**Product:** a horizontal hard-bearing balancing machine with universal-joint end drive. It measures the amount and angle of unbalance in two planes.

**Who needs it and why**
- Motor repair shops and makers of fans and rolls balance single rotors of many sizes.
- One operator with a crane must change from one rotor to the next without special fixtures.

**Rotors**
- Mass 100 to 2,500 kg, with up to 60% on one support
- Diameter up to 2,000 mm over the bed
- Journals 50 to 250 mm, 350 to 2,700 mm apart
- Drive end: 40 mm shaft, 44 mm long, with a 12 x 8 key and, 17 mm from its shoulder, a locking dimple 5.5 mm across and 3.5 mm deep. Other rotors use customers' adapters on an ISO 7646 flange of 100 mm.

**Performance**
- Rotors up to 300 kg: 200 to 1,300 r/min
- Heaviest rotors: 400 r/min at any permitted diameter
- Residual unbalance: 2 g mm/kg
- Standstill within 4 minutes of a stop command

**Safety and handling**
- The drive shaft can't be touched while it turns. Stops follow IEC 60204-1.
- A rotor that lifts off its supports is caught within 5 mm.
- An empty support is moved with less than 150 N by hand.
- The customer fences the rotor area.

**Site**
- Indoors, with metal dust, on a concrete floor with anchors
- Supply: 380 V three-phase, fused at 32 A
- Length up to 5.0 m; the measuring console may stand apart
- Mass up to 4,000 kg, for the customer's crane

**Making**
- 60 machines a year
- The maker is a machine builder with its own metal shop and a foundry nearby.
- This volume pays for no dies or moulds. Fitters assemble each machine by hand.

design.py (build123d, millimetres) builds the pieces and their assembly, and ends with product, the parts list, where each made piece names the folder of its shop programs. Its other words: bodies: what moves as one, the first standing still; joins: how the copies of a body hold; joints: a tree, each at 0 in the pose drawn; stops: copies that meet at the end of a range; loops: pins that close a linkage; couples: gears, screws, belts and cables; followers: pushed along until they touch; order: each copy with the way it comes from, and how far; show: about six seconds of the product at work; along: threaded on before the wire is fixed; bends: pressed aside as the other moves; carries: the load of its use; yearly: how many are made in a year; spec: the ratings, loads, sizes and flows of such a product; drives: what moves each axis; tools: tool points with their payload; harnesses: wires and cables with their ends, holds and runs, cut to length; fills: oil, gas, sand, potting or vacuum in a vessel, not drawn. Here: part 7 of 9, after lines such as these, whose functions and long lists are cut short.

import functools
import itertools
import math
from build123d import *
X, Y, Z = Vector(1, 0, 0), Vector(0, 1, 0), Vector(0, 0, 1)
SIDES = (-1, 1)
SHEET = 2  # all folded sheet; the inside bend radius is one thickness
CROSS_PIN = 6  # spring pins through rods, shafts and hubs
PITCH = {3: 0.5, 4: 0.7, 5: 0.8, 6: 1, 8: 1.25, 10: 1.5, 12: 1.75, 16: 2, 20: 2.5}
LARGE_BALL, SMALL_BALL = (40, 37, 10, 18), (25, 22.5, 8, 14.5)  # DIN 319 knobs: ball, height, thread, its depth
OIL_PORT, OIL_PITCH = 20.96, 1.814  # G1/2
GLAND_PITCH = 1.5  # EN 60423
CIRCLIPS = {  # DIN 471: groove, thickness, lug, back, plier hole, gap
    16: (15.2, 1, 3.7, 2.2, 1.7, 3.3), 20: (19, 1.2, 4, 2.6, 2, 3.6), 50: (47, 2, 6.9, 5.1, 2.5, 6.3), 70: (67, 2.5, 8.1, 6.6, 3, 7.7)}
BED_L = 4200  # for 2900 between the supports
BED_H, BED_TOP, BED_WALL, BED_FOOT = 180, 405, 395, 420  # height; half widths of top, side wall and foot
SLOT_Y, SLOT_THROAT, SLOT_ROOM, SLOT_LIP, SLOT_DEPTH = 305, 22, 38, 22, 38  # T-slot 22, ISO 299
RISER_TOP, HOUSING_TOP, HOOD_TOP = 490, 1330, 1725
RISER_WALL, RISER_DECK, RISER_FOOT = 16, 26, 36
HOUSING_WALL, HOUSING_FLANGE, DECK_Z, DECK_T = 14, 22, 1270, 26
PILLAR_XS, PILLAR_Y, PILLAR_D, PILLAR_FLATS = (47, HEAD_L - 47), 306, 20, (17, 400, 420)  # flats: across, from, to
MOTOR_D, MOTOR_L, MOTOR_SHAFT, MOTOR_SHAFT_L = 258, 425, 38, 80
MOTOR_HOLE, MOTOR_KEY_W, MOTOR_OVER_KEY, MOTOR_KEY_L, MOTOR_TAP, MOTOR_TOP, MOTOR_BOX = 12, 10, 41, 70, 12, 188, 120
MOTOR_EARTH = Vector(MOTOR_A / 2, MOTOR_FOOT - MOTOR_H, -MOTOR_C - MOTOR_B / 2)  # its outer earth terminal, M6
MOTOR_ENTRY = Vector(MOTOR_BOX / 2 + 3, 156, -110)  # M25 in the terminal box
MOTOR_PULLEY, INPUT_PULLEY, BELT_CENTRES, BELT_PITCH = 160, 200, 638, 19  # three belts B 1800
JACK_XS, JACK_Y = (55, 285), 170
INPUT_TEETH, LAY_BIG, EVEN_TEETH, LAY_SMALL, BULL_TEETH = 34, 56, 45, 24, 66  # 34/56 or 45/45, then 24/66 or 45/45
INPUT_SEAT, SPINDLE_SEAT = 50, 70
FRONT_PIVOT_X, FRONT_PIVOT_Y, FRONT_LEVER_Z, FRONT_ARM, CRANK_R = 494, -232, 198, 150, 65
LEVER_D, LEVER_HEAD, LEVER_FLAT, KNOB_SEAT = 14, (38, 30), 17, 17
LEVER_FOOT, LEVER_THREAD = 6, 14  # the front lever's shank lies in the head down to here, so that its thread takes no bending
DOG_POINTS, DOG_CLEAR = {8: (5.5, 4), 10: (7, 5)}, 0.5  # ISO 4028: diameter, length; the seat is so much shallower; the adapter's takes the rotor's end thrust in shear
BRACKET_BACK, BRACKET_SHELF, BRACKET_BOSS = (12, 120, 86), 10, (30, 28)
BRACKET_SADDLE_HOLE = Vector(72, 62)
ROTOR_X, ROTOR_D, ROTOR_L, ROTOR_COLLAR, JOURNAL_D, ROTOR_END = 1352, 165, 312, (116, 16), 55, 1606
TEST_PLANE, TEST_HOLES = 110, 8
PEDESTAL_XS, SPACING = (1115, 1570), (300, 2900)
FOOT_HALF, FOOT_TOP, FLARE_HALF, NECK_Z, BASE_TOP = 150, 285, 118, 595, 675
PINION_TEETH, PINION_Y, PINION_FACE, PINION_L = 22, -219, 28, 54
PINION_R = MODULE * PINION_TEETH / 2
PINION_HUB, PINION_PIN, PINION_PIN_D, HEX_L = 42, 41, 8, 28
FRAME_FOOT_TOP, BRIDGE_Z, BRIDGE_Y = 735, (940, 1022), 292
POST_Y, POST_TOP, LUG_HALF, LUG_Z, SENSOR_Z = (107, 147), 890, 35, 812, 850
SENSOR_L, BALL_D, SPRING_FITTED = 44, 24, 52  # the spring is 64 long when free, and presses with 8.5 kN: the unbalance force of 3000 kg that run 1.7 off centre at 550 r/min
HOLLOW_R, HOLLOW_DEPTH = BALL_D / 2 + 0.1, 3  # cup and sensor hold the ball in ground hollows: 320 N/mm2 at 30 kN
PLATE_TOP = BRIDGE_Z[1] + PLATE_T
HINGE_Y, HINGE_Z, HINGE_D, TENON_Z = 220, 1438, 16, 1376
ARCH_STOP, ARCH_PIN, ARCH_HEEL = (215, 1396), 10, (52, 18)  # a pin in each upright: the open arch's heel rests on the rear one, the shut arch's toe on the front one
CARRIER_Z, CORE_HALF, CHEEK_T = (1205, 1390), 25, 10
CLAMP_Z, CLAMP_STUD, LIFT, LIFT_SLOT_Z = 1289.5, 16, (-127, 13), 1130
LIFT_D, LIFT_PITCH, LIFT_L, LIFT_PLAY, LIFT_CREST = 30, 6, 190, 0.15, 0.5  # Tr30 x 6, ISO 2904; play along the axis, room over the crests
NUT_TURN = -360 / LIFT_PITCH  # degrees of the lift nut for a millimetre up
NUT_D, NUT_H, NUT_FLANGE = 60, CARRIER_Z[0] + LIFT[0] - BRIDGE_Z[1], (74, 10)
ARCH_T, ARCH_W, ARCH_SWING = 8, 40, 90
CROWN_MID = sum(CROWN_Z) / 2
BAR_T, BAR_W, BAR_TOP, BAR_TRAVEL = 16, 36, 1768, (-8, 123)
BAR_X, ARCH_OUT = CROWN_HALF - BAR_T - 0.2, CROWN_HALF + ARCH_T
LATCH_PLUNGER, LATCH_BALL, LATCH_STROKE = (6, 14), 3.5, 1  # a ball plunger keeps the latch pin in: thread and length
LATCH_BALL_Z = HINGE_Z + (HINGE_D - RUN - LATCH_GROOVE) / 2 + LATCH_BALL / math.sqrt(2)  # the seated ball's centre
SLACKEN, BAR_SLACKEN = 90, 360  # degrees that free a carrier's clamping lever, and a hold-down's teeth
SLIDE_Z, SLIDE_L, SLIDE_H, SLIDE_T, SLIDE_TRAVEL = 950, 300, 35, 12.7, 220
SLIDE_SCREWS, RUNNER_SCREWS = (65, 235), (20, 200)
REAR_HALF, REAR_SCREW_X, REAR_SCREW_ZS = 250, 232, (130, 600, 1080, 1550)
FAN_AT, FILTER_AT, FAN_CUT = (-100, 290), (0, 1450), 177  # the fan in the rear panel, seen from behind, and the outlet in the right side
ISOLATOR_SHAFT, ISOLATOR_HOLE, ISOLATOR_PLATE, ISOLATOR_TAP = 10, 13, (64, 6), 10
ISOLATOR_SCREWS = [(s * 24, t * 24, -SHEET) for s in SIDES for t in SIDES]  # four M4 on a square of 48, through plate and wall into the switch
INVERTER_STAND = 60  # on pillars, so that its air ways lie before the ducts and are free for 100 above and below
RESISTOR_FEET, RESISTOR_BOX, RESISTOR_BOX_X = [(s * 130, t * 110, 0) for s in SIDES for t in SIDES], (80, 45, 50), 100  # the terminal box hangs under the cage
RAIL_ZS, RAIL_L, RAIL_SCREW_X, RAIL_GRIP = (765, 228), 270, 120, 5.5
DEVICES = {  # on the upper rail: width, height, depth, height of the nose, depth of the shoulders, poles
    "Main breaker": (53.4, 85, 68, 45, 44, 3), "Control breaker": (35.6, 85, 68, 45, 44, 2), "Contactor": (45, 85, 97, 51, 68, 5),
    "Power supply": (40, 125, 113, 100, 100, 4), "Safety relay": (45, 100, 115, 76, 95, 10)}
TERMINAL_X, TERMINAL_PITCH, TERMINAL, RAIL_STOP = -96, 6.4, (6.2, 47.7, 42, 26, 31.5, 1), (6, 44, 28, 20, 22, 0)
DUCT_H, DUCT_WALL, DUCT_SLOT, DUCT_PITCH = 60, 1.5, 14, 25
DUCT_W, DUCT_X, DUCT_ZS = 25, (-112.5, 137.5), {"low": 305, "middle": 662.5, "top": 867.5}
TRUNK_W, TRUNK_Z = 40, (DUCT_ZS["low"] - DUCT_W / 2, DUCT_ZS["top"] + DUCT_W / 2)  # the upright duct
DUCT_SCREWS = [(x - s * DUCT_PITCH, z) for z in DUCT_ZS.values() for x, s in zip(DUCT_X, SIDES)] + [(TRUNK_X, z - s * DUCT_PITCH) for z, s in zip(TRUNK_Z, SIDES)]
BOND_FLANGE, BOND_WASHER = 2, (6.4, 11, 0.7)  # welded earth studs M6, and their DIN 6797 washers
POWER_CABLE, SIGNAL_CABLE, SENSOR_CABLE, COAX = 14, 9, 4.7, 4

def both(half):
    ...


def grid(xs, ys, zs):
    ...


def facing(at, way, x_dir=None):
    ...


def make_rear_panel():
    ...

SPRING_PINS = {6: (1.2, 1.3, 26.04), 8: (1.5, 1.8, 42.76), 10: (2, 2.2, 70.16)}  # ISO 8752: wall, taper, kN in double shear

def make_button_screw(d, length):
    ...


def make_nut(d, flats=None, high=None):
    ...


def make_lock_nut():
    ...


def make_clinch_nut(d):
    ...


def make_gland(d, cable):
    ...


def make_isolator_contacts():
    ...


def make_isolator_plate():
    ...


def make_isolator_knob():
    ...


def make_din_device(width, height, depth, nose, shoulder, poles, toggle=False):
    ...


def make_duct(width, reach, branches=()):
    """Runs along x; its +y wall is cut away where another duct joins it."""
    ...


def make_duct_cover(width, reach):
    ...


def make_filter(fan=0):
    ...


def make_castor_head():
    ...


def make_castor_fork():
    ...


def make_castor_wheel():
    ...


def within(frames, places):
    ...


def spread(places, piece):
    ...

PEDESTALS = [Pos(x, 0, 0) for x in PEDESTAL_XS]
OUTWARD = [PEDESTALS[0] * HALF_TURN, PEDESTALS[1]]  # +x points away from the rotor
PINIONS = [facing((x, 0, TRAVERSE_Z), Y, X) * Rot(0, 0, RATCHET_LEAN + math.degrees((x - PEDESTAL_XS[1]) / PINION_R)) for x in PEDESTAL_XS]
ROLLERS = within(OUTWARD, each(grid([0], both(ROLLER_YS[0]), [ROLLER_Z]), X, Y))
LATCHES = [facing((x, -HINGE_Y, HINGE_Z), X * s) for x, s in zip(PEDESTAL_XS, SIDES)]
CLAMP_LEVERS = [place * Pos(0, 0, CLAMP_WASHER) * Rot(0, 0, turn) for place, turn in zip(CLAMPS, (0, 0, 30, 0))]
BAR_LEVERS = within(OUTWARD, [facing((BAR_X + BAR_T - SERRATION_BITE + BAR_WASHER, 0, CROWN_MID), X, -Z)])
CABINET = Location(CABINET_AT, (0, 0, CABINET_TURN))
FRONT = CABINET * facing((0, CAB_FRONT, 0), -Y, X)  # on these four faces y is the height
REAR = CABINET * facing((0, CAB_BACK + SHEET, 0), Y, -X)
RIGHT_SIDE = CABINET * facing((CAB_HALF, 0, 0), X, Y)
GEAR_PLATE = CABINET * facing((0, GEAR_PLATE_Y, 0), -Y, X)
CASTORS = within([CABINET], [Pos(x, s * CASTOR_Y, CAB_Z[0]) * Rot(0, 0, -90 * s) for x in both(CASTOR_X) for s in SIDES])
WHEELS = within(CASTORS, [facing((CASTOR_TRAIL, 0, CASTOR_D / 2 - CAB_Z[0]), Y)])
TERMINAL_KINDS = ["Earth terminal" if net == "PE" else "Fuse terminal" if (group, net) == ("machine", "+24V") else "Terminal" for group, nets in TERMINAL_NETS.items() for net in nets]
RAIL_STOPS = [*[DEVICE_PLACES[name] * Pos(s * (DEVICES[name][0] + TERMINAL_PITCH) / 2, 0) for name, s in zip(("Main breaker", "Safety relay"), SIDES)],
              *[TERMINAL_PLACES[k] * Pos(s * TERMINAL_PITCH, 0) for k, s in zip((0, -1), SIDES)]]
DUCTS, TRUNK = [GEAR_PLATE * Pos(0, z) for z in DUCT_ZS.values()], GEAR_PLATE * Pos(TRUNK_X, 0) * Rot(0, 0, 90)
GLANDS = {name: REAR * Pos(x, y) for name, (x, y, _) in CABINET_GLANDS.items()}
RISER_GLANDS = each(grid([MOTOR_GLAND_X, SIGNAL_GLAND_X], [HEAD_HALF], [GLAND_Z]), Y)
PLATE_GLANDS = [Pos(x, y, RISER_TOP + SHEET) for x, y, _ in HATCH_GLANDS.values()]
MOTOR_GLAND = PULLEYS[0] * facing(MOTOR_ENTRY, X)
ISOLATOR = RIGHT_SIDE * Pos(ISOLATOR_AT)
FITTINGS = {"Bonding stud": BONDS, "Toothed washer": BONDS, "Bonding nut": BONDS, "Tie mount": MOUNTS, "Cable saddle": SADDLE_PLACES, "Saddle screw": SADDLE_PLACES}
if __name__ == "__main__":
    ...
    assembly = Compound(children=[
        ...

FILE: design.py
        *spread(RAIL_STOPS, make_din_device(*RAIL_STOP)),  # Rail stop
        *spread(DUCTS, make_duct(DUCT_W, DUCT_X)),  # Duct
        *spread(DUCTS, make_duct_cover(DUCT_W, DUCT_X)),  # Duct cover
        TRUNK * make_duct(TRUNK_W, TRUNK_Z, DUCT_ZS.values()),  # Upright duct-1
        TRUNK * make_duct_cover(TRUNK_W, TRUNK_Z),  # Upright duct cover-1
        *spread([GEAR_PLATE * Pos(*at, DUCT_WALL) for at in DUCT_SCREWS], make_button_screw(4, 8)),  # Duct screw
        REAR * make_rear_panel(),  # Rear panel-1
        *spread([REAR * Pos(at) for at in grid(both(REAR_SCREW_X), REAR_SCREW_ZS, [0])], make_button_screw(5, 10)),  # Rear panel screw
        *spread([REAR * facing(at, -Z) for at in grid(both(REAR_SCREW_X), REAR_SCREW_ZS, [-2 * SHEET])], make_clinch_nut(5)),  # Rear panel nut
        REAR * Pos(FAN_AT) * make_filter(115),  # Filter fan-1
        RIGHT_SIDE * Pos(FILTER_AT) * make_filter(),  # Outlet filter-1
        ISOLATOR * make_isolator_plate(),  # Isolator plate-1
        ISOLATOR * make_isolator_knob(),  # Isolator knob-1
        ISOLATOR * make_isolator_contacts(),  # Isolator contacts-1
        *spread([ISOLATOR * Pos(u, v, ISOLATOR_PLATE[1]) for u, v, _ in ISOLATOR_SCREWS], make_button_screw(4, 16)),  # Isolator screw
        *spread([GLANDS["motor"], GLANDS["supply"], RISER_GLANDS[0], MOTOR_GLAND, PLATE_GLANDS[0]], make_gland(25, POWER_CABLE)),  # Power gland
        *spread(within([GLANDS["motor"], GLANDS["supply"], PLATE_GLANDS[0]], [Pos(0, 0, -SHEET - 6)]), make_nut(25, 32, 6)),  # Power gland nut
        *spread([GLANDS["signal"], RISER_GLANDS[1], PLATE_GLANDS[1], GLANDS["brake"]], make_gland(16, SIGNAL_CABLE)),  # Signal gland
        *spread(within([GLANDS["signal"], PLATE_GLANDS[1], GLANDS["brake"]], [Pos(0, 0, -SHEET - 5)]), make_nut(16, 22, 5)),  # Signal gland nut
        *spread(CASTORS, make_castor_head()),  # Castor head
        *spread(CASTORS, make_castor_fork()),  # Castor fork
        *spread(WHEELS, make_castor_wheel()),  # Castor wheel
        *spread(within(CASTORS, [Pos(0, 0, SHEET)]), make_lock_nut()),  # Castor nut
    ])


# ---------------------------------------------------------------- the product

IRON, C45, ALLOY, S235, DC01 = "cast iron", "steel C45", "alloy steel 42CrMo4", "mild steel S235", "steel DC01"
GEAR_STEEL, BEARING_STEEL, FREE_CUTTING = "case-hardening steel 20MnCr5", "bearing steel 100Cr6", "free-cutting steel 11SMnPb30"
JOINTING = ("cork", "cork")  # nitrile-bonded, to bear the oil
PLATE_ALLOY, PROFILE_ALLOY = "aluminium 5052-H32", "aluminium 6063-T6"
PALE, DARK, GREY, SLATE = "#d6d8cc paint", "#454e59 paint", "#a3aca4 paint", "#38383c paint"
BLACK, STEEL, ZINC, PHOSPHATE = "blackened steel", "steel", "zinc steel", "dark grey steel"
MOTOR = "IEC foot motor 132M B3, 7.5 kW, 1450 rpm, 400/690 V"
DRIVE = "frequency inverter 7.5 kW, 400 V, 17 A, 150 x 232 x 232"
MOTOR_TORQUE, EFFICIENCY, TOP_HERTZ = 49.4, 0.92, 65
RATIO = INPUT_PULLEY / MOTOR_PULLEY * BULL_TEETH / LAY_SMALL
PLUNGER, SMALL_PLUNGER = "ball plunger M12 x 22, slot, steel, 30 to 55 N, with locking patch", "ball plunger M6 x 14, slot, steel, 19 to 28 N, with locking patch"
RATCHET = "ratchet wrench 3/4 inch, 480 long, with deep socket 22"
ROLLER_BEARING = "BEARING 6307 with two shields (2Z), greased for life"
CROSS_KIT = "universal joint cross 24 x 74.5, forged and case-hardened, with four sealed needle cups and thrust discs, greased for life"
GUARD_LOCK = "guard locking switch, spring-locked bolt 8 x 15 stroke, senses the shut guard, 1000 N, solenoid 24 V 6 W, 2 OSSD, plug M12"
WING_LATCH, DOOR_HANDLE = "quarter-turn wing latch with key lock 19 x 17, cam 28", "quarter-turn cabinet handle with key lock 30 x 138, cam 42"
POST_CAM_LOCK, DRAWER_CAM_LOCK = "cam lock 19 x 20, cam 30, keyed alike", "cam lock 19 x 35, cam 40, keyed alike"
CARRIER_CLAMP, BAR_CLAMP = "adjustable clamping lever M16 x 80, lever 108 mm, zinc", "adjustable clamping lever M10 x 40, lever 78 mm, zinc"
MONITOR = "open-frame TFT monitor 17 inch, 24 V 25 W"
PUSH_BUTTON = "industrial push button 22 mm, momentary, raised, 1 NO"
STOP_BUTTON = "emergency stop button 22 mm, 30 mm head, twist release, 2 NC"
MAIN_SWITCH = "rotary isolator switch 32 A, 0-1, 3-pole with N and PE terminals, plate 64 x 64, four-hole front mounting 48 x 48"
DRAWER_SLIDE = "ball-bearing drawer slide 35 x 300, partial extension, 25 kg"
SEAL_STRIP = "self-adhesive EPDM foam strip 5 x 10, cut to length"
CASTOR = "swivel castor with brake, stem 50 x 18, nylon, M10 x 15, 50 kg"
DUCT, UPRIGHT_DUCT = (f"slotted wiring duct {width} x {DUCT_H} with cover, cut to length" for width in (DUCT_W, TRUNK_W))


def made(folder, material, finish, **more):
    return {"folder": folder, "material": material, "finish": finish, **more}


def standard(name, finish=BLACK):
    return {"bought": name, "finish": finish}


def locked(name, finish=BLACK):
    """A screw whose thread is precoated to DIN 267-27, which locks and seals it."""
    return standard(f"{name} with locking patch", finish)


def unit(name, material, finish, grams, **more):
    return {"bought": name, "material": material, "finish": finish, "grams": grams, **more}


def circlip(d, groove_width, grams):
    groove, thick = CIRCLIPS[d][:2]
    return unit(f"shaft circlip DIN 471 {d} x {thick}, groove {groove} x {groove_width}", "spring steel", BLACK, grams, flexible=True)


def spring_pin(d, length):
    wall, _, shear = SPRING_PINS[d]
    return unit(f"slotted spring pin ISO 8752 {d} x {length}, heavy duty, {shear} kN", "spring steel", BLACK, round(0.023 * wall * (d - wall) * length, 1))


def tapped(d, start, way, length, pitch=None):
    return {"male": False, "d": d, "pitch": pitch or PITCH[d], "from": list(start), "to": list(Vector(start) + way * length)}


def threaded(*sizes):
    return {**tapped(*sizes), "male": True}

def dog_screw(d, length, grams):
    point = DOG_POINTS[d][1]
    return unit(f"set screw with dog point ISO 4028 M{d} x {length}, 45H, with locking patch", ALLOY, BLACK, grams, threads=[threaded(d, (0, 0, point), Z, length - point)])


def copies(name, count=1, batch=0):
    return [f"{name}-{batch * count + n + 1}" for n in range(count)]


def kit(*items, batch=0):
    """Copies by name; (name, count) gives several, and batch picks the next like set."""
    return [copy for item in items for copy in (copies(item, 1, batch) if isinstance(item, str) else copies(*item, batch))]


def out_of(place):
    return place.z_axis.direction


def put(names, way=None, travel=60, **more):
    step = {"put": [names] if isinstance(names, str) else names, **more}
    return step if way is None else {**step, "from": list(way), "travel": travel}


def led(names, *moves, **more):
    """A step with several straight moves, from the copies' place outward."""
    return put(names, path=[list(move) for move in moves], **more)


def turning(place, angle):
    return {"at": list(place.position), "axis": list(out_of(place)), "angle": angle}


def group(name, *steps):
    return {"group": name, "steps": list(steps)}


def fittings(*carriers, kinds=FITTINGS):
    """The earth studs, tie mounts and saddles that some copies carry, and their places."""
    return {f"{kind}-{k + 1}": place for kind in kinds for k, (parent, place) in enumerate(FITTINGS[kind].values()) if parent in carriers}


def fitting_steps(copy, **more):
    return [put(name, out_of(place), 30) for name, place in fittings(copy, **more).items()]


def fitted(copy, *steps, welded=(), **more):
    """A copy built aside with its fittings."""
    return group(copy[:-2].lower(), put(copy), *welded, *fitting_steps(copy, **more), *steps)


def joint(name, kind, on, place, limits=None, **more):
    """The joint moves the body of its own name, about or along the place's z axis."""
    return {"name": name, "type": kind, "on": on, "moves": name, "at": list(place.position), "axis": list(out_of(place)), **({"range": list(limits)} if limits else {}), **more}


def stop(name, at, *between):
    return {"joint": name, "at": at, "between": list(between)}


def joined(how, names, *others):
    return [[name, other, how] for name in names for other in others]


T_NUT = unit("T-slot nut DIN 508, 22 x M20", C45, BLACK, 150, threads=[tapped(20, (0, 0, -14), Z, 28)])
TOOTHED_WASHER = unit("toothed lock washer DIN 6797 A 6.4", "spring steel", ZINC, 0.3)
PIVOT_PIN = made("door_pivot", FREE_CUTTING, ZINC)
LOCK_NUT = unit("lock barrel nut M19 x 1", S235, ZINC, 3.2, threads=[tapped(19, (0, 0, 0), Z, 3, 1)])
SMALL_KNOB = unit("ball knob 25 mm, M8, black", "bakelite", "black plastic", 10, threads=[tapped(8, (0, 0, 0), Z, SMALL_BALL[3])])
OIL_THREAD, SENSOR_THREAD, BEZEL_THREAD = ([threaded(d, (0, 0, 0), -Z, long, pitch)] for d, long, pitch in ((OIL_PORT, 12, OIL_PITCH), (12, 42, 1), (22, 10, 1.5)))
CUPS, CUP_CLIPS = copies("Needle cup", 8), copies("Cup circlip", 8)
CUP_YOKES = ["Flange yoke-1", "Double yoke-1", "Flange yoke-2", "Double yoke-1"]  # for each pair of cups
DATA_PLATE_COPIES = kit("Rating plate", "Speed plate", "Range plate", "Shift plate")
SWITCHGEAR, TERMINAL_COPIES = kit(*DEVICES), [f"{kind}-{TERMINAL_KINDS[:k + 1].count(kind)}" for k, kind in enumerate(TERMINAL_KINDS)]
AHEAD, ACROSS = out_of(FRONT), CABINET.x_axis.direction

PIECES = {
    "Bed": made("bed", IRON, DARK),
    "Rack": made("rack", C45, BLACK),
    "Rack screw": standard("ISO4762 M8x35"),
    "End stop screw": standard("ISO4762 M16x25"),
    "Slot stop": T_NUT,
    "Slot stop screw": standard("ISO4026 M20x30"),
    "Levelling screw": standard("ISO4026 M20x40"),
    "Riser": made("riser", IRON, DARK, threads=[tapped(16, at, -Z, RISER_DECK) for at in grid(JACK_XS, both(JACK_Y), [RISER_TOP - BED_H])]),
    "Riser tenon": unit("parallel key DIN6885 A 22 x 14 x 32", C45, STEEL, 66),
    "Earth washer": unit("toothed lock washer DIN 6797 A 8.4", "spring steel", ZINC, 0.6),
    "Earth screw": standard("ISO4017 M8x16", ZINC),
    "Mounting dowel": standard("ISO2338 10x30", STEEL),
    "Riser T-nut": T_NUT,
    "Riser screw": standard("ISO4762 M20x70"),
    "Gland plate": made("gland_plate", "galvanised steel DX51D", ZINC),
    "Gland plate screw": standard("ISO7380 M6x12", ZINC),
    "Housing": made("housing", IRON, PALE, threads=[tapped(12, at, -Z, DECK_T) for at in grid(PILLAR_XS, both(PILLAR_Y), [DECK_Z - RISER_TOP])]),
    "Housing washer": standard("ISO7089 M16", ZINC),
    "Housing screw": standard("ISO4762 M16x50"),
    "Lead gland": unit("cable gland M12 x 1.5, cable 3 to 6.5 mm, brass", "brass", "nickel", 14, threads=[threaded(12, (0, 0, 0), -Z, 10, GLAND_PITCH)]),
    "Junction box": unit("sensor junction box, 4 ports M12, 5 poles, 24 V, with moulded lead", "PA6", "black plastic", 90),
    "Junction box screw": standard("ISO4762 M4x25"),
    "Inspection panel": made("inspection_panel", DC01, PALE),
    "Louvre panel": made("louvre_panel", DC01, PALE),
    "Panel screw": standard("ISO7380 M6x12", ZINC),
    "Hood": made("hood", DC01, PALE),
    "Hood belt end": made("hood_belt_end", DC01, PALE),
    "Hood end": made("hood_end", DC01, PALE),
    "Front apron": made("front_apron", "rubber NBR", "black rubber"),
    "Top apron": made("top_apron", "rubber NBR", "black rubber"),
    "Hood pillar": made("hood_pillar", S235, ZINC, threads=[threaded(12, (0, 0, 0), -Z, 22), threaded(12, (0, 0, HOOD_TOP - SHEET - DECK_Z), Z, 14)]),
    "Hood nut": standard("DIN1587 M12"),
    "Filler cover": unit("rubber blanking plug for a 50 mm hole, flat head 56, panel 2", "rubber NBR", "#d6d8cc plastic", 10),
    "Rating plate": made("rating_plate", PLATE_ALLOY, SLATE),
    "Speed plate": made("speed_plate", PLATE_ALLOY, SLATE),
    "Range plate": made("range_plate", PLATE_ALLOY, SLATE),
    "Shift plate": made("shift_plate", PLATE_ALLOY, SLATE),
    "Belt case front": made("belt_case_front", DC01, PALE),
    "Belt case rear": made("belt_case_rear", DC01, PALE),
    "Belt case end": made("belt_case_end", DC01, PALE),
    "Belt case nut": standard("CLINCH M6", ZINC),
    "Belt case screw": standard("ISO4762 M6x25"),
    "Belt door": made("belt_door", DC01, PALE),
    "Belt door pivot": PIVOT_PIN,
    "Pivot clip": standard("DIN6799 4"),
    "Pivot washer": standard("ISO7089 M6", ZINC),
    "Belt latch barrel": unit(WING_LATCH, "zinc", "chrome", 18, threads=[threaded(19, (0, 0, 0), -Z, 17, 1)]),
    "Belt latch wing": unit(WING_LATCH, "zinc", "black paint", 45),
    "Belt latch cam": unit(WING_LATCH, S235, ZINC, 10),
    "Belt latch nut": LOCK_NUT,
    "Switch bracket": made("switch_bracket", DC01, PALE),
    "Jack stud": standard("ROD M16x220", ZINC),
    "Jack nut": standard("ISO4032 M16", ZINC),
    "Motor plate": made("motor_plate", S235, DARK),
    "Motor housing": unit(MOTOR, "aluminium", "grey paint", 36040, threads=[tapped(25, MOTOR_ENTRY, -X, 10, GLAND_PITCH), tapped(6, MOTOR_EARTH, -Y, 12)]),
    "Motor cowl": unit(MOTOR, S235, "black paint", 1590),
    "Motor shaft": unit(MOTOR, C45, STEEL, 15370, threads=[tapped(MOTOR_TAP, (0, 0, MOTOR_SHAFT_L), -Z, 2 * MOTOR_TAP)]),
    "Motor earth washer": TOOTHED_WASHER,
    "Motor earth screw": standard("ISO4017 M6x12", ZINC),
    "Motor washer": standard("ISO7089 M10", ZINC),
    "Motor bolt": standard("ISO4017 M10x45", ZINC),
    "Motor nut": standard("ISO7040 M10", ZINC),
    "Motor pulley": made("motor_pulley", IRON, BLACK),
    "Input pulley": made("input_pulley", IRON, BLACK),
    "Pulley washer": made("pulley_washer", S235, BLACK),
    "Pulley bolt": locked("ISO4017 M12x30"),
    "Pulley key": unit("parallel key DIN6885 A 10 x 8 x 70", C45, STEEL, 43),
    "V-belt": unit("V-belt B, 17 x 11, inside length 1800", "rubber", "black rubber", 341, flexible=True),
    "Gear case": made("gear_case", IRON, DARK),
    "Gear lid": made("gear_lid", IRON, DARK),
    "Gear case screw": standard("ISO4762 M12x40"),
    "Lid screw": standard("ISO4762 M12x40"),
    "Lid dowel": standard("ISO2338 8x24", STEEL),
    "Lid eye bolt": unit("lifting eye bolt DIN 580 M12, 340 kg", C45, ZINC, 180, threads=[threaded(12, (0, 0, 0), -Z, 20.5)]),
    "Cap gasket": made("cap_gasket", *JOINTING),
    "Spindle gasket": made("spindle_gasket", *JOINTING),
    "Input cap": made("input_cap", C45, BLACK),
    "Blind cap": made("blind_cap", C45, BLACK),
    "Spindle cap": made("spindle_cap", C45, BLACK),
    "Cap screw": locked("ISO4762 M8x25"),
    "Pickup screw": locked("ISO4017 M8x30"),
    "Input seal": unit("rotary shaft seal 40 x 62 x 7, type A, nbr", "rubber NBR", "black rubber", 20),
    "Spindle seal": unit("rotary shaft seal 60 x 80 x 8, type A, nbr", "rubber NBR", "black rubber", 30),
    "Breather": unit("filler breather plug G1/2", "brass", "brass", 60, threads=OIL_THREAD),
    "Drain cock": unit("oil drain cock G1/2, key operated, hose nozzle 13", "brass", "brass", 130, threads=OIL_THREAD),
    "Sight glass": unit("oil sight glass G1/2", "brass", "brass", 35, threads=OIL_THREAD),
    "Shaft bearing inner": standard("BEARING 6208", STEEL),
    "Shaft bearing outer": standard("BEARING 6208", STEEL),
    "Tail bearing inner": standard("BEARING 6210", STEEL),
    "Tail bearing outer": standard("BEARING 6210", STEEL),
    "Input bore circlip": unit("bore circlip DIN 472 80 x 2.5", "spring steel", BLACK, 22, flexible=True),
    "Tail bore circlip": unit("bore circlip DIN 472 90 x 3", "spring steel", BLACK, 33, flexible=True),
    "Nose bearing inner": standard("BEARING 6212", STEEL),
    "Nose bearing outer": standard("BEARING 6212", STEEL),
    "Input shaft": made("input_shaft", ALLOY, STEEL),
    "Input pinion": made("input_pinion", GEAR_STEEL, STEEL),
    "Input gear": made("input_gear", GEAR_STEEL, STEEL),
    "Input key": unit("parallel key DIN6885 A 14 x 9 x 36", C45, STEEL, 33),
    "Input circlip": circlip(INPUT_SEAT, 2.15, 9.8),
    "Layshaft": made("layshaft", ALLOY, STEEL),
    "First cluster": made("first_cluster", GEAR_STEEL, STEEL),
    "Second cluster": made("second_cluster", GEAR_STEEL, STEEL),
    "Spindle": made("spindle", ALLOY, STEEL),
    "Spindle gear": made("spindle_gear", GEAR_STEEL, STEEL),
    "Bull gear": made("bull_gear", GEAR_STEEL, STEEL),
    "Spindle key": unit("parallel key DIN6885 A 20 x 12 x 36", C45, STEEL, 60),
    "Spindle circlip": circlip(SPINDLE_SEAT, 2.65, 22),
    "First shift rod": made("first_shift_rod", C45, STEEL),
    "Second shift rod": made("second_shift_rod", C45, STEEL),
    "Shift O-ring": {**standard("ORING 16x2.5", "black rubber"), "material": "rubber NBR"},
    "Shift fork": made("shift_fork", "bronze CuAl10", "bronze"),
    "Shift dog": made("shift_dog", C45, BLACK),
    "Fork pin": spring_pin(CROSS_PIN, 30),
    "Dog pin": spring_pin(CROSS_PIN, 28),
    "Detent plunger": unit(PLUNGER, S235, BLACK, 15, threads=[threaded(12, (0, 0, 0), -Z, 22)]),
    "Detent ball": unit(PLUNGER, "hardened steel", STEEL, 2),
    "Tower gasket": made("tower_gasket", *JOINTING),
    "Lever tower": made("lever_tower", IRON, DARK),
    "Tower screw": locked("ISO4762 M8x25"),
    "Tower pin": standard("ISO2338 8x55", STEEL),
    "Tower O-ring": {**standard("ORING 24x3", "black rubber"), "material": "rubber NBR"},
    "Tower cap": made("tower_cap", FREE_CUTTING, BLACK),
    "Tower cap screw": locked("ISO4762 M4x12"),
    "Lever ball": made("lever_ball", C45, STEEL),
    "Top lever": made("top_lever", C45, BLACK),
    "Shift shaft": made("shift_shaft", C45, BLACK, threads=[tapped(10, (LEVER_FOOT, 0, 0), -X, LEVER_THREAD + 1)]),
    "Shift crank": made("shift_crank", C45, BLACK),
    "Crank cross pin": spring_pin(CROSS_PIN, 35),
    "Crank pin": standard("ISO2338 12x26", STEEL),
    "Front lever": made("front_lever", C45, BLACK, threads=[threaded(10, (0, 0, LEVER_FOOT), -Z, LEVER_THREAD), threaded(10, (0, 0, FRONT_ARM - KNOB_SEAT), Z, 15)]),
    "Lever knob": unit("ball knob DIN 319 C40, M10, black", "bakelite", "black plastic", 42, threads=[tapped(10, (0, 0, 0), Z, LARGE_BALL[3])]),
    "Spindle nose": made("spindle_nose", ALLOY, STEEL),
    "Drive key": made("drive_key", C45, STEEL),
    "Angle dial": made("angle_dial", C45, BLACK),
    "Nose lock screw": standard("ISO4762 M8x35"),
    "Dial screw": dog_screw(10, 20, 9),
    "Dial pointer": made("dial_pointer", DC01, PALE),
    "Dial shroud": made("dial_shroud", DC01, "black paint"),
    "Shroud screw": locked("ISO7380 M4x8"),
    "Shroud nut": standard("CLINCH M4", ZINC),
    "Dial pane": made("dial_pane", "PC", "clear"),
    "Pane screw": standard("ISO7380 M3x5"),
    "Pickup bracket": made("pickup_bracket", DC01, ZINC),
    "Phase pickup": unit("inductive sensor M12, flush, 2 mm, PNP 24 V, plug M12", "brass", "nickel", 28, threads=SENSOR_THREAD),
    "Interlock switch": unit("inductive safety interlock switch M12, 4 mm, 2 OSSD, 24 V, plug M12", "brass", "nickel", 30, threads=SENSOR_THREAD),
    "Sensor nut": unit("sensor nut M12 x 1", "brass", "nickel", 4.6, threads=[tapped(12, (0, 0, 0), Z, 4, 1)]),
    "Flange yoke": made("flange_yoke", ALLOY, BLACK),
    "Double yoke": made("double_yoke", ALLOY, BLACK),
    "Joint cross": unit(CROSS_KIT, GEAR_STEEL, STEEL, 195),
    "Needle cup": unit("sealed needle bearing cup 14 x 24 with thrust disc, of the cross 24 x 74.5", BEARING_STEEL, STEEL, 42),
    # Chosen by thickness until the cross has no end play and runs true within 0.02; the shaft is then balanced as a whole
    "Cup circlip": unit("bore circlip DIN 472 24 x 1.2, graded in steps of 0.02", "spring steel", BLACK, 1.6, flexible=True),
    "Flange screw": locked("ISO4762 M8x22"),
    "Adapter": made("adapter", C45, BLACK),
    "Adapter screw": dog_screw(8, 14, 3.6),
    "Calibration rotor": made("calibration_rotor", ALLOY, BLACK, threads=[tapped(8, (0, -ROTOR_D / 2, -TEST_PLANE), Y, 16)]),
    "Rotor key": unit("parallel key DIN6885 A 12 x 8 x 36", C45, STEEL, 25),
    "Test weight": made("test_weight", C45, BLACK, threads=[threaded(8, (0, 0, 0), -Z, 12)]),
    "Shaft guard": made("shaft_guard", DC01, PALE),
    "Guard back": made("guard_back", DC01, PALE),
    "Guard rib": made("guard_rib", S235, PALE),
    "Guard end": made("guard_end", DC01, PALE),
    "Throat plate": made("throat_plate", DC01, PALE),
    "Throat plate screw": locked("ISO7380 M5x10", ZINC),
    "Bolt keeper": made("bolt_keeper", S235, ZINC),
    "Keeper screw": locked("ISO4762 M6x14", ZINC),
    "Hinge cover": made("hinge_cover", DC01, PALE),
    "Hinge cover screw": locked("ISO7380 M5x10", ZINC),
    "Guard pivot": made("guard_pivot", C45, BLACK, threads=[threaded(16, (0, 0, -HOUSING_WALL - 12), Z, 18)]),
    "Guard pivot nut": standard("ISO4035 M16"),
    "Guard pivot pin": spring_pin(CROSS_PIN, 20),
    "Guard knuckle": made("guard_knuckle", S235, PALE),
    "Guard friction screw": unit("set screw M10 x 32 with brass pad and locking patch", C45, BLACK, 15, threads=[threaded(10, (0, 0, 0), -Z, 32)]),
    "Guard stop pin": spring_pin(CROSS_PIN, 20),
    "Guard bracket": made("guard_bracket", IRON, PALE, threads=[tapped(4, BRACKET_SADDLE_HOLE, Z, BRACKET_SHELF)]),
    "Guard lock": unit(GUARD_LOCK, "PA6-GF30", "black plastic", 240),
    "Guard lock bolt": unit(GUARD_LOCK, "stainless steel 304", "stainless steel", 15),
    "Guard lock screw": locked("ISO4762 M5x35"),
    "Guard striker": unit("coded striker plate of the guard lock, 44 x 46 x 3", "stainless steel 304", "stainless steel", 45),
    "Striker screw": locked("ISO7380 M5x10", ZINC),
    "Striker nut": standard("CLINCH M5", ZINC),
    "Bracket screw": locked("ISO4762 M10x25", ZINC),
    "Shaft rest": made("shaft_rest", S235, ZINC, threads=[threaded(8, (0, 0, 0), Z, 11)]),
    "Rest vee": made("rest_vee", S235, ZINC),
    "Rest screw": standard("ISO4762 M6x16"),
    "Rest knob": SMALL_KNOB,
    "Pedestal base": made("pedestal_base", IRON, DARK),
    "Way wiper": made("way_wiper", "felt", "felt"),
    "Way oiler": unit("drive-in ball oiler DIN 3410 F 10", "brass", "brass", 4),
    "Clamp bar": made("clamp_bar", C45, BLACK),
    "Pedestal clamp screw": standard("ISO4762 M20x120"),
    "Guide key": made("guide_key", C45, STEEL),
    "Guide key screw": locked("ISO4762 M8x22"),
    "Traverse shaft": made("traverse_shaft", C45, STEEL),
    "Traverse pinion": made("traverse_pinion", C45, BLACK),
    "Pinion pin": spring_pin(PINION_PIN_D, 40),
    "Traverse bush": made("traverse_bush", IRON, BLACK),
    "Inner bush": unit("sintered bronze bush 25 x 32 x 25", "sintered bronze", "bronze", 52),
    "Ratchet": unit(RATCHET, ALLOY, "chrome", 1520),
    "Ratchet socket": unit(RATCHET, ALLOY, BLACK, 780),
    "Sensing frame": made("sensing_frame", "ductile iron", PALE, threads=[tapped(16, (0, -POST_Y[0], SENSOR_Z - BASE_TOP), -Y, POST_Y[1] - POST_Y[0])]),
    "Frame screw": standard("ISO4762 M16x90"),
    "Force sensor": unit("piezoelectric force sensor 30 kN, 40 x 44, hardened load cap with ball seat R12.1, charge output 4 pC/N", "stainless steel 304", "stainless steel", 340, threads=[tapped(10, (0, 0, 0), Z, 14)]),
    "Sensor shim": made("sensor_shim", C45, STEEL),
    "Sensor screw": locked("ISO4762 M10x60"),
    "Ball cup": unit("hardened thrust cup 25 x 9 for force sensors, ball seat R12.1", BEARING_STEEL, STEEL, 32),
    "Contact ball": standard(f"BALL {BALL_D}", STEEL),
    "Preload spring": unit("die spring ISO 10243 yellow, 50 x 64, 709 N/mm", "spring steel", "yellow paint", 470),
    "Spring seat": made("spring_seat", C45, BLACK),
    "Preload screw": standard("ISO4017 M16x70"),
    "Preload nut": standard("ISO4035 M16"),
    "Sensor cover": made("sensor_cover", DC01, PALE),
    "Socket cover": made("socket_cover", DC01, PALE),
    "Cover screw": locked("ISO7380 M5x10", ZINC),
    "Sensor socket": unit("BNC bulkhead socket, insulated, M12 x 1", "brass", "black plastic", 12, threads=[threaded(12, (0, 0, 0), -Z, 12, 1)]),
    "Socket nut": unit("panel nut M12 x 1", "brass", "nickel", 4.6, threads=[tapped(12, (0, 0, 0), Z, 4, 1)]),
    "Bridge plate": made("bridge_plate", C45, BLACK),
    "Bridge screw": standard("ISO4762 M16x55"),
    "Upright": made("upright", C45, PHOSPHATE),
    "Upright screw": locked("ISO4762 M12x35"),
    "Lift nut": made("lift_nut", "ductile iron", PHOSPHATE, threads=[tapped(LIFT_D, (0, 0, 0), Z, CARRIER_Z[0] + LIFT[0] - BRIDGE_Z[1], LIFT_PITCH)]),
    "Lift screw": made("lift_screw", C45, PHOSPHATE, threads=[threaded(LIFT_D, (0, 0, 0), -Z, LIFT_L, LIFT_PITCH)]),
    "Lift screw pin": spring_pin(CROSS_PIN, 2 * CORE_HALF),
    "Carrier core": made("carrier_core", C45, PHOSPHATE),
    "Carrier cheek": made("carrier_cheek", C45, PHOSPHATE),
    "Cheek bolt": locked("ISO4017 M10x30"),
    "Cheek dowel": standard("ISO2338 12x70", STEEL),
    "Clamp washer": made("clamp_washer", C45, BLACK),
    "Carrier clamp stud": unit(CARRIER_CLAMP, S235, BLACK, 185, threads=[threaded(CLAMP_STUD, (0, 0, 0), -Z, 80)]),
    "Carrier clamp lever": unit(CARRIER_CLAMP, "zinc", "black paint", 220),
    "Roller": made("roller", BEARING_STEEL, STEEL),
    "Roller wiper": made("roller_wiper", "felt", "felt"),
    "Roller bearing inner": standard(ROLLER_BEARING, STEEL),
    "Roller bearing outer": standard(ROLLER_BEARING, STEEL),
    "Roller spacer": made("roller_spacer", C45, STEEL),
    "Roller axle": made("roller_axle", ALLOY, STEEL),
    "Axle circlip": circlip(20, 1.3, 1.3),
    "Safety arch": made("safety_arch", S235, ZINC),
    "Crown block": made("crown_block", S235, PHOSPHATE),
    "Crown screw": locked("ISO4762 M10x25"),
    "Hinge pin": made("hinge_pin", C45, BLACK),
    "Hinge circlip": circlip(HINGE_D, 1.1, 0.76),
    "Arch stop pin": spring_pin(ARCH_PIN, 70),
    "Latch pin": made("latch_pin", C45, ZINC),
    "Latch knob": SMALL_KNOB,
    "Latch plunger": unit(SMALL_PLUNGER, S235, BLACK, 1.7, threads=[threaded(LATCH_PLUNGER[0], (0, 0, 0), -Z, LATCH_PLUNGER[1])]),
    "Latch ball": unit(SMALL_PLUNGER, "hardened steel", STEEL, 0.2),
    "Hold-down bar": made("hold_down_bar", C45, PHOSPHATE),
    "Hold-down pad": made("hold_down_pad", "phenolic laminate", "#2b2522 plastic"),
    "Pad washer": standard("ISO7089 M10", ZINC),
    "Pad screw": locked("ISO4762 M10x25"),
    "Bar washer": made("bar_washer", C45, BLACK),
    "Bar clamp stud": unit(BAR_CLAMP, S235, BLACK, 48, threads=[threaded(10, (0, 0, 0), -Z, 40)]),
    "Bar clamp lever": unit(BAR_CLAMP, "zinc", PHOSPHATE, 101),
    "Cabinet left side": made("cabinet_left_side", DC01, GREY),
    "Cabinet right side": made("cabinet_right_side", DC01, GREY),
    "Cabinet floor": made("cabinet_floor", DC01, GREY),
    "Cabinet roof": made("cabinet_roof", DC01, GREY),
    "Lower shelf": made("lower_shelf", DC01, GREY),
    "Upper shelf": made("upper_shelf", DC01, GREY),
    "Edge guard": unit("edge protection strip for 2 mm sheet, cut to length", "PVC", "black plastic", 14, flexible=True),
    "Bonding stud": unit("weld earth stud M6 x 12, flange 14, copper plated", S235, "copper", 5, threads=[threaded(6, (0, 0, BOND_FLANGE), Z, 12)]),
    "Toothed washer": TOOTHED_WASHER,
    "Bonding nut": standard("ISO4032 M6", ZINC),
    "Tie mount": unit("self-adhesive cable tie mount 28 x 28", "PA6", "black plastic", 2),
    "Cable saddle": unit("screw-on cable tie mount 28 x 12, hole 4.5", "PA6", "black plastic", 1),
    "Saddle screw": standard("ISO7380 M4x10", ZINC),
    "Hinge lug": made("hinge_lug", DC01, GREY),
    "Door pivot": PIVOT_PIN,
    "Lower post": made("lower_post", PROFILE_ALLOY, SLATE),
    "Middle post": made("middle_post", PROFILE_ALLOY, SLATE),
    "Lock post": made("lock_post", PROFILE_ALLOY, SLATE),
    "Upper post": made("upper_post", PROFILE_ALLOY, SLATE),
    "Post screw": standard("ISO7380 M5x10", ZINC),
    "Door buffer": unit("rubber buffer 15 x 20, stud M4", "rubber", "black rubber", 6, threads=[threaded(4, (0, 0, 0), -Z, 8)]),
    "Buffer nut": standard("CLINCH M4", ZINC),
    "Lower door seal": unit(SEAL_STRIP, "foam", "black rubber", 19),
    "Screen door seal": unit(SEAL_STRIP, "foam", "black rubber", 15),
    "Lower door": made("lower_door", DC01, GREY),
    "Door handle plate": unit(DOOR_HANDLE, "zinc", "black paint", 85, threads=[threaded(19, (0, 0, 0), -Z, 22, 1)]),
    "Door handle": unit(DOOR_HANDLE, "zinc", "black paint", 120),
    "Door handle cam": unit(DOOR_HANDLE, S235, ZINC, 10),
    "Door handle nut": LOCK_NUT,
    "Screen door": made("screen_door", DC01, GREY),
    "Lock keeper": made("lock_keeper", DC01, GREY),
    "Post lock barrel": unit(POST_CAM_LOCK, "zinc", "chrome", 20, threads=[threaded(19, (0, 0, 0), -Z, 20, 1)]),
    "Post lock plug": unit(POST_CAM_LOCK, "zinc", ZINC, 24),
    "Post lock cam": unit(POST_CAM_LOCK, S235, ZINC, 10),
    "Post lock nut": LOCK_NUT,
    "Monitor": unit(MONITOR, DC01, "#2c3550 paint", 3400),
    "Monitor screen": unit(MONITOR, "glass", "#15181a plastic", 480),
    "Monitor stud": unit("weld stud M4 x 10, ISO 13918 PT, steel 4.8, copper plated", S235, "copper", 0.9, threads=[threaded(4, (0, 0, 2), Z, 8)]),
    "Monitor nut": standard("ISO4032 M4", ZINC),
    "Button body": unit(PUSH_BUTTON, "zinc", "chrome", 25, threads=BEZEL_THREAD),
    "Button cap": unit(PUSH_BUTTON, "PC", "#1f8a62 plastic", 3),
    "Button contacts": unit(PUSH_BUTTON, "PA6", "grey plastic", 19),
    "Stop button body": unit(STOP_BUTTON, "zinc", "chrome", 25, threads=BEZEL_THREAD),
    "Stop button head": unit(STOP_BUTTON, "PA6", "#b0203a plastic", 9),
    "Stop button contacts": unit(STOP_BUTTON, "PA6", "grey plastic", 28),
    "USB socket": unit("USB-A panel socket for a 22 mm hole, with moulded lead", "zinc", "nickel", 25, threads=BEZEL_THREAD),
    "Bezel nut": unit("panel nut M22 x 1.5", "PA6", "grey plastic", 3, threads=[tapped(22, (0, 0, 0), Z, 5, 1.5)]),
    "Drawer front": made("drawer_front", DC01, GREY),
    "Drawer tray": made("drawer_tray", DC01, GREY),
    "Drawer pull": unit("snap-in recessed pull 82 x 44", "ABS", "#e4e4e2 plastic", 16),
    "Drawer lock barrel": unit(DRAWER_CAM_LOCK, "zinc", "chrome", 28, threads=[threaded(19, (0, 0, 0), -Z, 30, 1)]),
    "Drawer lock plug": unit(DRAWER_CAM_LOCK, "zinc", ZINC, 32),
    "Drawer lock cam": unit(DRAWER_CAM_LOCK, S235, ZINC, 10),
    "Drawer lock nut": LOCK_NUT,
    "Slide bracket": made("slide_bracket", DC01, GREY),
    "Slide rail": unit(DRAWER_SLIDE, S235, ZINC, 150, threads=[tapped(4, (x, 0, 0), Z, 2) for x in SLIDE_SCREWS]),
    "Slide runner": unit(DRAWER_SLIDE, S235, ZINC, 110, threads=[tapped(4, (x, 0, SLIDE_T), -Z, 6) for x in RUNNER_SCREWS]),
    "Slide screw": standard("ISO7380 M4x6", ZINC),
    "Runner screw": standard("ISO7380 M4x6", ZINC),
    "Keyboard": unit("compact USB keyboard 284 x 120", "ABS", "black plastic", 380),
    "Mouse": unit("USB mouse", "ABS", "black plastic", 80),
    "Computer": unit("fanless industrial computer 24 V 45 W", "aluminium", "black paint", 3200),
    "Computer screw": standard("ISO7380 M5x10", ZINC),
    "Computer nut": standard("CLINCH M5", ZINC),
    "Standoff": standard("STANDOFF M3x12", ZINC),
    "Measuring board": made("measuring_board", "FR4", "green plastic"),
    "Board screw": standard("ISO7380 M3x6", ZINC),
    "Mounting plate": made("mounting_plate", "galvanised steel DX51D", ZINC),
    "Plate rail": made("plate_rail", DC01, GREY),
    "Plate rail nut": standard("CLINCH M6", ZINC),
    "Mounting plate screw": standard("ISO7380 M6x12", ZINC),
    "Inverter sink": unit(DRIVE, "aluminium", "aluminium", 1620),
    "Inverter": unit(DRIVE, "PC-ABS V0", "dark grey plastic", 1980),
    "Inverter pillar": unit("male-female hexagon standoff M4 x 60 + 8, 8 across flats, steel", FREE_CUTTING, ZINC, 26, threads=[threaded(4, (0, 0, 0), -Z, 8), tapped(4, (0, 0, INVERTER_STAND), -Z, 10)]),
    "Inverter screw": standard("ISO7380 M4x10", ZINC),
    # 3000 kg of 800 diameter return 395 kJ from 550 r/min: 4.4 kW over the 90 s of a stop, and 2 kW over run-up, reading and stop
    "Braking resistor": unit("wire-wound braking resistor 60 ohm 3 kW, 6 kW for 100 s, in a steel cage, with 230 V blower, thermal switch and lead", "galvanised steel DX51D", ZINC, 9000,
                             threads=[tapped(6, at, Z, 16) for at in RESISTOR_FEET]),
    "Resistor screw": locked("ISO7380 M6x12", ZINC),
    "Resistor guard": made("resistor_guard", DC01, GREY),
    "Resistor guard side": made("resistor_guard_side", DC01, GREY),
    "Resistor guard screw": standard("ISO7380 M5x10", ZINC),
    "Resistor guard nut": standard("CLINCH M5", ZINC),
    "DIN rail": unit(f"DIN rail 35 x 7.5, {RAIL_L} long", S235, ZINC, 95),
    "DIN rail screw": standard("ISO7380 M5x10", ZINC),
    "Main breaker": unit("circuit breaker 3-pole C32 400 V", "PA6 V0", "white plastic", 204),
    "Control breaker": unit("circuit breaker 2-pole C6 230 V", "PA6 V0", "white plastic", 136),
    "Contactor": unit("contactor 3-pole 32 A with mirror contact, coil 24 V DC", "PA6 V0", "grey plastic", 254),
    "Safety relay": unit("configurable safety relay 24 V, 12 inputs, standstill monitor, one instant and three delayed outputs 2 A, delay to 300 s", "PA6 V0", "yellow plastic", 290),
    "Power supply": unit("rail power supply 24 V 5 A 120 W", "aluminium", "aluminium", 432),
    "Earth terminal": unit("rail earth terminal 6 mm2", "PA6 V0", "#7fb238 plastic", 14),
    "Terminal": unit("rail terminal 4 mm2 32 A 1000 V", "PA6 V0", "grey plastic", 8.7),
    "Fuse terminal": unit("rail fuse terminal 4 mm2, with fuse 5 x 20, 1 A", "PA6 V0", "black plastic", 18),
    "Rail stop": unit("end stop for DIN rail 35", "PA6 V0", "grey plastic", 6),
    "Duct": unit(DUCT, "PVC", "grey plastic", 50),
    "Duct cover": unit(DUCT, "PVC", "grey plastic", 15),
    "Upright duct": unit(UPRIGHT_DUCT, "PVC", "grey plastic", 130),
    "Upright duct cover": unit(UPRIGHT_DUCT, "PVC", "grey plastic", 55),
    "Duct screw": standard("ISO7380 M4x8", ZINC),
    "Rear panel": made("rear_panel", DC01, GREY),
    "Rear panel screw": standard("ISO7380 M5x10", ZINC),
    "Rear panel nut": standard("CLINCH M5", ZINC),
    "Filter fan": unit("enclosure fan with louvred filter grille 204 x 204, 105 m3/h, 230 V 19 W", "ABS V0", "grey plastic", 1300),
    "Outlet filter": unit("louvred outlet grille 204 x 204 with filter mat", "ABS V0", "grey plastic", 350),
    "Isolator plate": unit(MAIN_SWITCH, "PA6 V0", "yellow plastic", 28),
    "Isolator knob": unit(MAIN_SWITCH, "PA6 V0", "red plastic", 16),
    "Isolator contacts": unit(MAIN_SWITCH, "PA6 V0", "grey plastic", 144, threads=[tapped(4, at, -Z, ISOLATOR_TAP) for at in ISOLATOR_SCREWS]),
    "Isolator screw": standard("ISO7380 M4x16", ZINC),
    "Power gland": unit("EMC cable gland M25 x 1.5, cable 11 to 17 mm, brass", "brass", "nickel", 75, threads=[threaded(25, (0, 0, 0), -Z, 10, 1.5)]),
    "Power gland nut": unit("gland lock nut M25 x 1.5", "brass", "nickel", 20, threads=[tapped(25, (0, 0, 0), Z, 6, 1.5)]),
    "Signal gland": unit("EMC cable gland M16 x 1.5, cable 5 to 10 mm, brass", "brass", "nickel", 30, threads=[threaded(16, (0, 0, 0), -Z, 10, 1.5)]),
    "Signal gland nut": unit("gland lock nut M16 x 1.5", "brass", "nickel", 9, threads=[tapped(16, (0, 0, 0), Z, 5, 1.5)]),
    "Castor head": unit(CASTOR, S235, ZINC, 37, threads=[threaded(10, (0, 0, 0), Z, 15)]),
    "Castor fork": unit(CASTOR, S235, ZINC, 57),
    "Castor wheel": unit(CASTOR, "PA6", "#b9b6a6 plastic", 32),
    "Castor nut": standard("ISO7040 M10", ZINC),
}


def pedestal_bodies(k):
    n = k + 1
    return {
        f"pedestal {n}": kit("Pedestal base", ("Way wiper", 4), ("Way oiler", 4), ("Clamp bar", 2), ("Pedestal clamp screw", 4), "Guide key", ("Guide key screw", 2), "Traverse bush", "Inner bush", "Sensing frame", ("Frame screw", 4),
                             "Force sensor", "Sensor shim", "Sensor screw", "Ball cup", "Contact ball", "Preload spring", "Spring seat", "Preload screw", "Preload nut", "Sensor cover", "Socket cover", ("Cover screw", 8),
                             "Sensor socket", "Socket nut", "Bridge plate", ("Bridge screw", 4), ("Upright", 2), ("Upright screw", 4), "Hinge pin", "Hinge circlip", ("Arch stop pin", 2), "Latch plunger", batch=k)
        + [*fittings(f"Sensing frame-{n}", f"Pedestal base-{n}")],
        f"pinion {n}": kit("Traverse shaft", "Traverse pinion", "Pinion pin", batch=k),
        f"lift nut {n}": kit("Lift nut", batch=k),
        f"carrier {n}": kit("Carrier core", ("Carrier cheek", 2), ("Cheek bolt", 16), ("Cheek dowel", 2), "Lift screw", "Lift screw pin",
                            ("Roller bearing inner", 4), ("Roller spacer", 4), ("Roller axle", 2), ("Axle circlip", 2), "Roller wiper", batch=k),
        **{f"roller {r + 1}": kit("Roller", ("Roller bearing outer", 2), batch=r) for r in (2 * k, 2 * k + 1)},
        f"safety frame {n}": kit(("Safety arch", 2), "Crown block", ("Crown screw", 12), batch=k),
        f"bar washer {n}": kit("Bar washer", batch=k),
        **{f"carrier clamp {e + 1}": kit("Carrier clamp stud", "Carrier clamp lever", "Clamp washer", batch=e) for e in (2 * k, 2 * k + 1)},
        f"bar clamp {n}": kit("Bar clamp stud", "Bar clamp lever", batch=k),
        f"latch {n}": kit("Latch pin", "Latch knob", batch=k),
        f"latch detent {n}": kit("Latch ball", batch=k),
        f"hold-down {n}": kit("Hold-down bar", "Hold-down pad", "Pad washer", "Pad screw", batch=k),
    }


def pedestal_joints(k):
    n, upright = k + 1, PEDESTALS[k] * Pos(0, 0, PLATE_TOP)
    unclamped = {f"carrier clamp {e}": SLACKEN for e in (2 * n - 1, 2 * n)}
    return [
        joint(f"pedestal {n}", "slide", "frame", facing((PEDESTAL_XS[k], -SLOT_Y, BED_H), X), TRAVERSES[k], holds_by=[f"Clamp bar-{2 * k + 1}", "Bed-1"], **({} if k else {"after": {"pedestal 2": TRAVERSES[1][1]}})),
        joint(f"pinion {n}", "hinge", f"pedestal {n}", PINIONS[k] * Pos(0, 0, PINION_Y)),
        joint(f"carrier {n}", "slide", f"pedestal {n}", upright, LIFT, after=unclamped),
        # The clamping levers, here and on the hold-down, have no stop at half a turn and unscrew right out
        *[joint(f"carrier clamp {e + 1}", "screw", f"carrier {n}", CLAMP_LEVERS[e], (0, 2 * SLACKEN), pitch=PITCH[CLAMP_STUD]) for e in (2 * k, 2 * k + 1)],
        # Its self-locking thread bears the rotor, and the carrier's clamps only keep the setting from shaking loose
        joint(f"lift nut {n}", "hinge", f"pedestal {n}", upright, sorted(NUT_TURN * lift for lift in LIFT), holds_by=[f"Clamp washer-{2 * k + 1}", f"Upright-{2 * k + 1}"], after=unclamped),
        *[joint(f"roller {r + 1}", "hinge", f"carrier {n}", facing(ROLLERS[r].position, X)) for r in (2 * k, 2 * k + 1)],
        joint(f"latch {n}", "slide", f"pedestal {n}", LATCHES[k], (0, LATCH_PULL), comes_out=True, holds_by=[f"Latch ball-{n}", f"Latch pin-{n}"]),
        joint(f"latch detent {n}", "slide", f"pedestal {n}", Pos(PEDESTAL_XS[k], -HINGE_Y, LATCH_BALL_Z), (0, LATCH_STROKE)),
        joint(f"safety frame {n}", "hinge", f"pedestal {n}", facing((PEDESTAL_XS[k], HINGE_Y, HINGE_Z), -X), (0, ARCH_SWING), after={f"latch {n}": LATCH_PULL}, holds_by=[f"Latch pin-{n}", f"Safety arch-{2 * n}"]),
        joint(f"hold-down {n}", "slide", f"safety frame {n}", OUTWARD[k] * Pos(BAR_X + BAR_T / 2, 0, CROWN_MID), BAR_TRAVEL, holds_by=[f"Bar washer-{n}", f"Hold-down bar-{n}"],
              after={f"bar clamp {n}": BAR_SLACKEN, f"bar washer {n}": WASHER_LIFT}),
        joint(f"bar washer {n}", "slide", f"safety frame {n}", BAR_LEVERS[k], (0, WASHER_LIFT), after={f"bar clamp {n}": BAR_SLACKEN}),
        joint(f"bar clamp {n}", "screw", f"safety frame {n}", BAR_LEVERS[k], (0, BAR_SLACKEN), pitch=PITCH[10]),
    ]


def pedestal_couples(k):
    n = k + 1
    return [
        {"follows": f"pinion {n}", "drive": f"pedestal {n}", "ratio": math.degrees(1 / PINION_R), "between": [f"Traverse pinion-{n}", "Rack-1"]},  # it runs on all three racks
        {"follows": f"carrier {n}", "drive": f"lift nut {n}", "ratio": 1 / NUT_TURN, "between": [f"Lift screw-{n}", f"Lift nut-{n}"]},
        *[{"follows": f"roller {r}", "drive": "spindle", "between": [f"Roller-{r}", "Calibration rotor-1"], "friction": True} for r in (2 * n - 1, 2 * n)],
    ]

def pedestal_stops(n):
    return [
        stop(f"carrier {n}", LIFT[0], f"Carrier core-{n}", f"Lift nut-{n}"),
        stop(f"carrier {n}", LIFT[1], f"Carrier clamp stud-{2 * n}", f"Upright-{2 * n}"),
        *[stop(f"safety frame {n}", at, f"Safety arch-{2 * n}", pin) for at, pin in zip((0, ARCH_SWING), copies("Arch stop pin", 2, n - 1))],
        *[stop(f"hold-down {n}", at, f"Hold-down bar-{n}", f"Bar clamp stud-{n}") for at in BAR_TRAVEL],
        *[stop(f"bar washer {n}", at, f"Bar washer-{n}", f"{other}-{n}") for at, other in ((0, "Hold-down bar"), (WASHER_LIFT, "Bar clamp stud"))],
    ]


def pedestal_joins(n):
    return [
        *joined("press", kit("Traverse bush", "Inner bush", ("Way oiler", 4), batch=n - 1), f"Pedestal base-{n}"),
        *joined("glue", copies("Way wiper", 4, n - 1), f"Pedestal base-{n}"),
        [f"Roller wiper-{n}", f"Carrier core-{n}", "glue"],
        [f"Ball cup-{n}", f"Sensing frame-{n}", "glue"],  # bedded in retaining compound
        [f"Pinion pin-{n}", f"Traverse shaft-{n}", "press"],
        *joined("press", kit("Lift screw pin", ("Cheek dowel", 2), batch=n - 1), f"Carrier core-{n}"),
        *[[f"Arch stop pin-{e}", f"Upright-{e}", "press"] for e in (2 * n - 1, 2 * n)],
    ]


def pedestal_order(k):
    n, out, ends = k + 1, X * SIDES[k], [(2 * k, -1), (2 * k + 1, 1)]

    def own(*items):
        return kit(*items, batch=k)

    def roller(r):
        steps = [put(f"Roller-{r + 1}")]
        for b, s in ((2 * r, -1), (2 * r + 1, 1)):
            steps += [put(kit("Roller bearing inner", "Roller bearing outer", batch=b), out * s), put(f"Roller spacer-{b + 1}", out * s)]
        return [group(f"roller {r + 1}", *steps), put(f"@roller {r + 1}", Z, 150), put(f"Roller axle-{r + 1}", -out, 100), put(f"Axle circlip-{r + 1}", out)]

    return [
        group(f"base {n}", put(own("Pedestal base")), *fitting_steps(f"Pedestal base-{n}"), put(own("Traverse bush"), -Y), led(own("Inner bush"), Y * 40, Z * -100), put(own("Traverse pinion"), -Z, 100),
              put(own("Traverse shaft"), -Y, 330), put(own("Pinion pin"), PINIONS[k].y_axis.direction, 120), put(own("Guide key"), -Z), put(own(("Guide key screw", 2)), -Z),
              put(own(("Way wiper", 4)), -Z), put(own(("Way oiler", 4)), Z)),
        put(own(("Clamp bar", 2)), X, BED_L),
        led(f"@base {n}", Z * 40, X * 400, Z * 1800),
        put(own(("Pedestal clamp screw", 4)), Z, 600),
        group(f"sensing frame {n}", put(own("Sensing frame")), *fitting_steps(f"Sensing frame-{n}"), *[led(own(name), Y * 20, X * 100) for name in ("Ball cup", "Contact ball")],
              led(own("Force sensor"), Y * (HOLLOW_DEPTH + 0.5), X * 100), put(own("Sensor shim"), X, 100), led(own("Sensor screw"), Y * 65, X * 100),
              group(f"spring {n}", put(own("Spring seat")), put(own("Preload spring"), Y)), led(f"@spring {n}", Y * -5.5, X * 100),
              group(f"preload {n}", put(own("Preload screw")), put(own("Preload nut"), Y, 80)), led(f"@preload {n}", Y * -60, X * 100),
              group(f"socket {n}", put(own("Socket cover")), put(own("Sensor socket"), -out), put(own("Socket nut"), out)), put(f"@socket {n}", -out), put(own("Sensor cover"), out),
              *[put(copies("Cover screw", 4, e), X * s) for e, s in ends]),
        put(f"@sensing frame {n}", Z, 1300),
        put(own(("Frame screw", 4)), Z, 100),
        group(f"jack {n}", put(own("Lift nut")), put(own("Lift screw"), Z, NUT_H + 20, lead=LIFT_PITCH, at=list(PEDESTALS[k].position))), put(f"@jack {n}", Z, 900),
        group(f"uprights {n}", put(own("Bridge plate")), put(own(("Upright", 2)), Z), put(own(("Upright screw", 4)), -Z), put(own(("Arch stop pin", 2)), X, 100)),
        put(f"@uprights {n}", Z, 900),
        put(own(("Bridge screw", 4)), Z, 500),
        put(own("Carrier core"), Z, 900), put(own("Lift screw pin"), X), put(own("Roller wiper"), Z, 200),
        put(own(("Carrier cheek", 2)), Z, 900), put(own(("Cheek dowel", 2)), X, 80), *[put(copies("Cheek bolt", 8, e), X * s, 35) for e, s in ends], *roller(2 * k), *roller(2 * k + 1),
        *[put(kit(*names, batch=e), Y * s, 200) for e, s in ends for names in (["Clamp washer"], ["Carrier clamp stud", "Carrier clamp lever"])],
    ]


def safety_frame_order(k):
    n, out, ends = k + 1, X * SIDES[k], [(2 * k, -1), (2 * k + 1, 1)]
    return [
        group(f"safety frame {n}", put(f"Crown block-{n}"), put(f"Hold-down bar-{n}", out), put(f"Hold-down pad-{n}", -out), put(f"Pad washer-{n}", -out), put(f"Pad screw-{n}", -out),
              *[step for e, s in ends for step in (put(f"Safety arch-{e + 1}", X * s), put(copies("Crown screw", 6, e), X * s))],
              put(f"Bar washer-{n}", out), put(kit("Bar clamp stud", "Bar clamp lever", batch=k), out)),
        put(f"@safety frame {n}", Z, 500),
        put(f"Hinge pin-{n}", -X, 100),
        put(f"Hinge circlip-{n}", X),
        put(f"Latch pin-{n}", out, 100),
        put(f"Latch knob-{n}", out),
        put(kit("Latch plunger", "Latch ball", batch=k), Z),
    ]
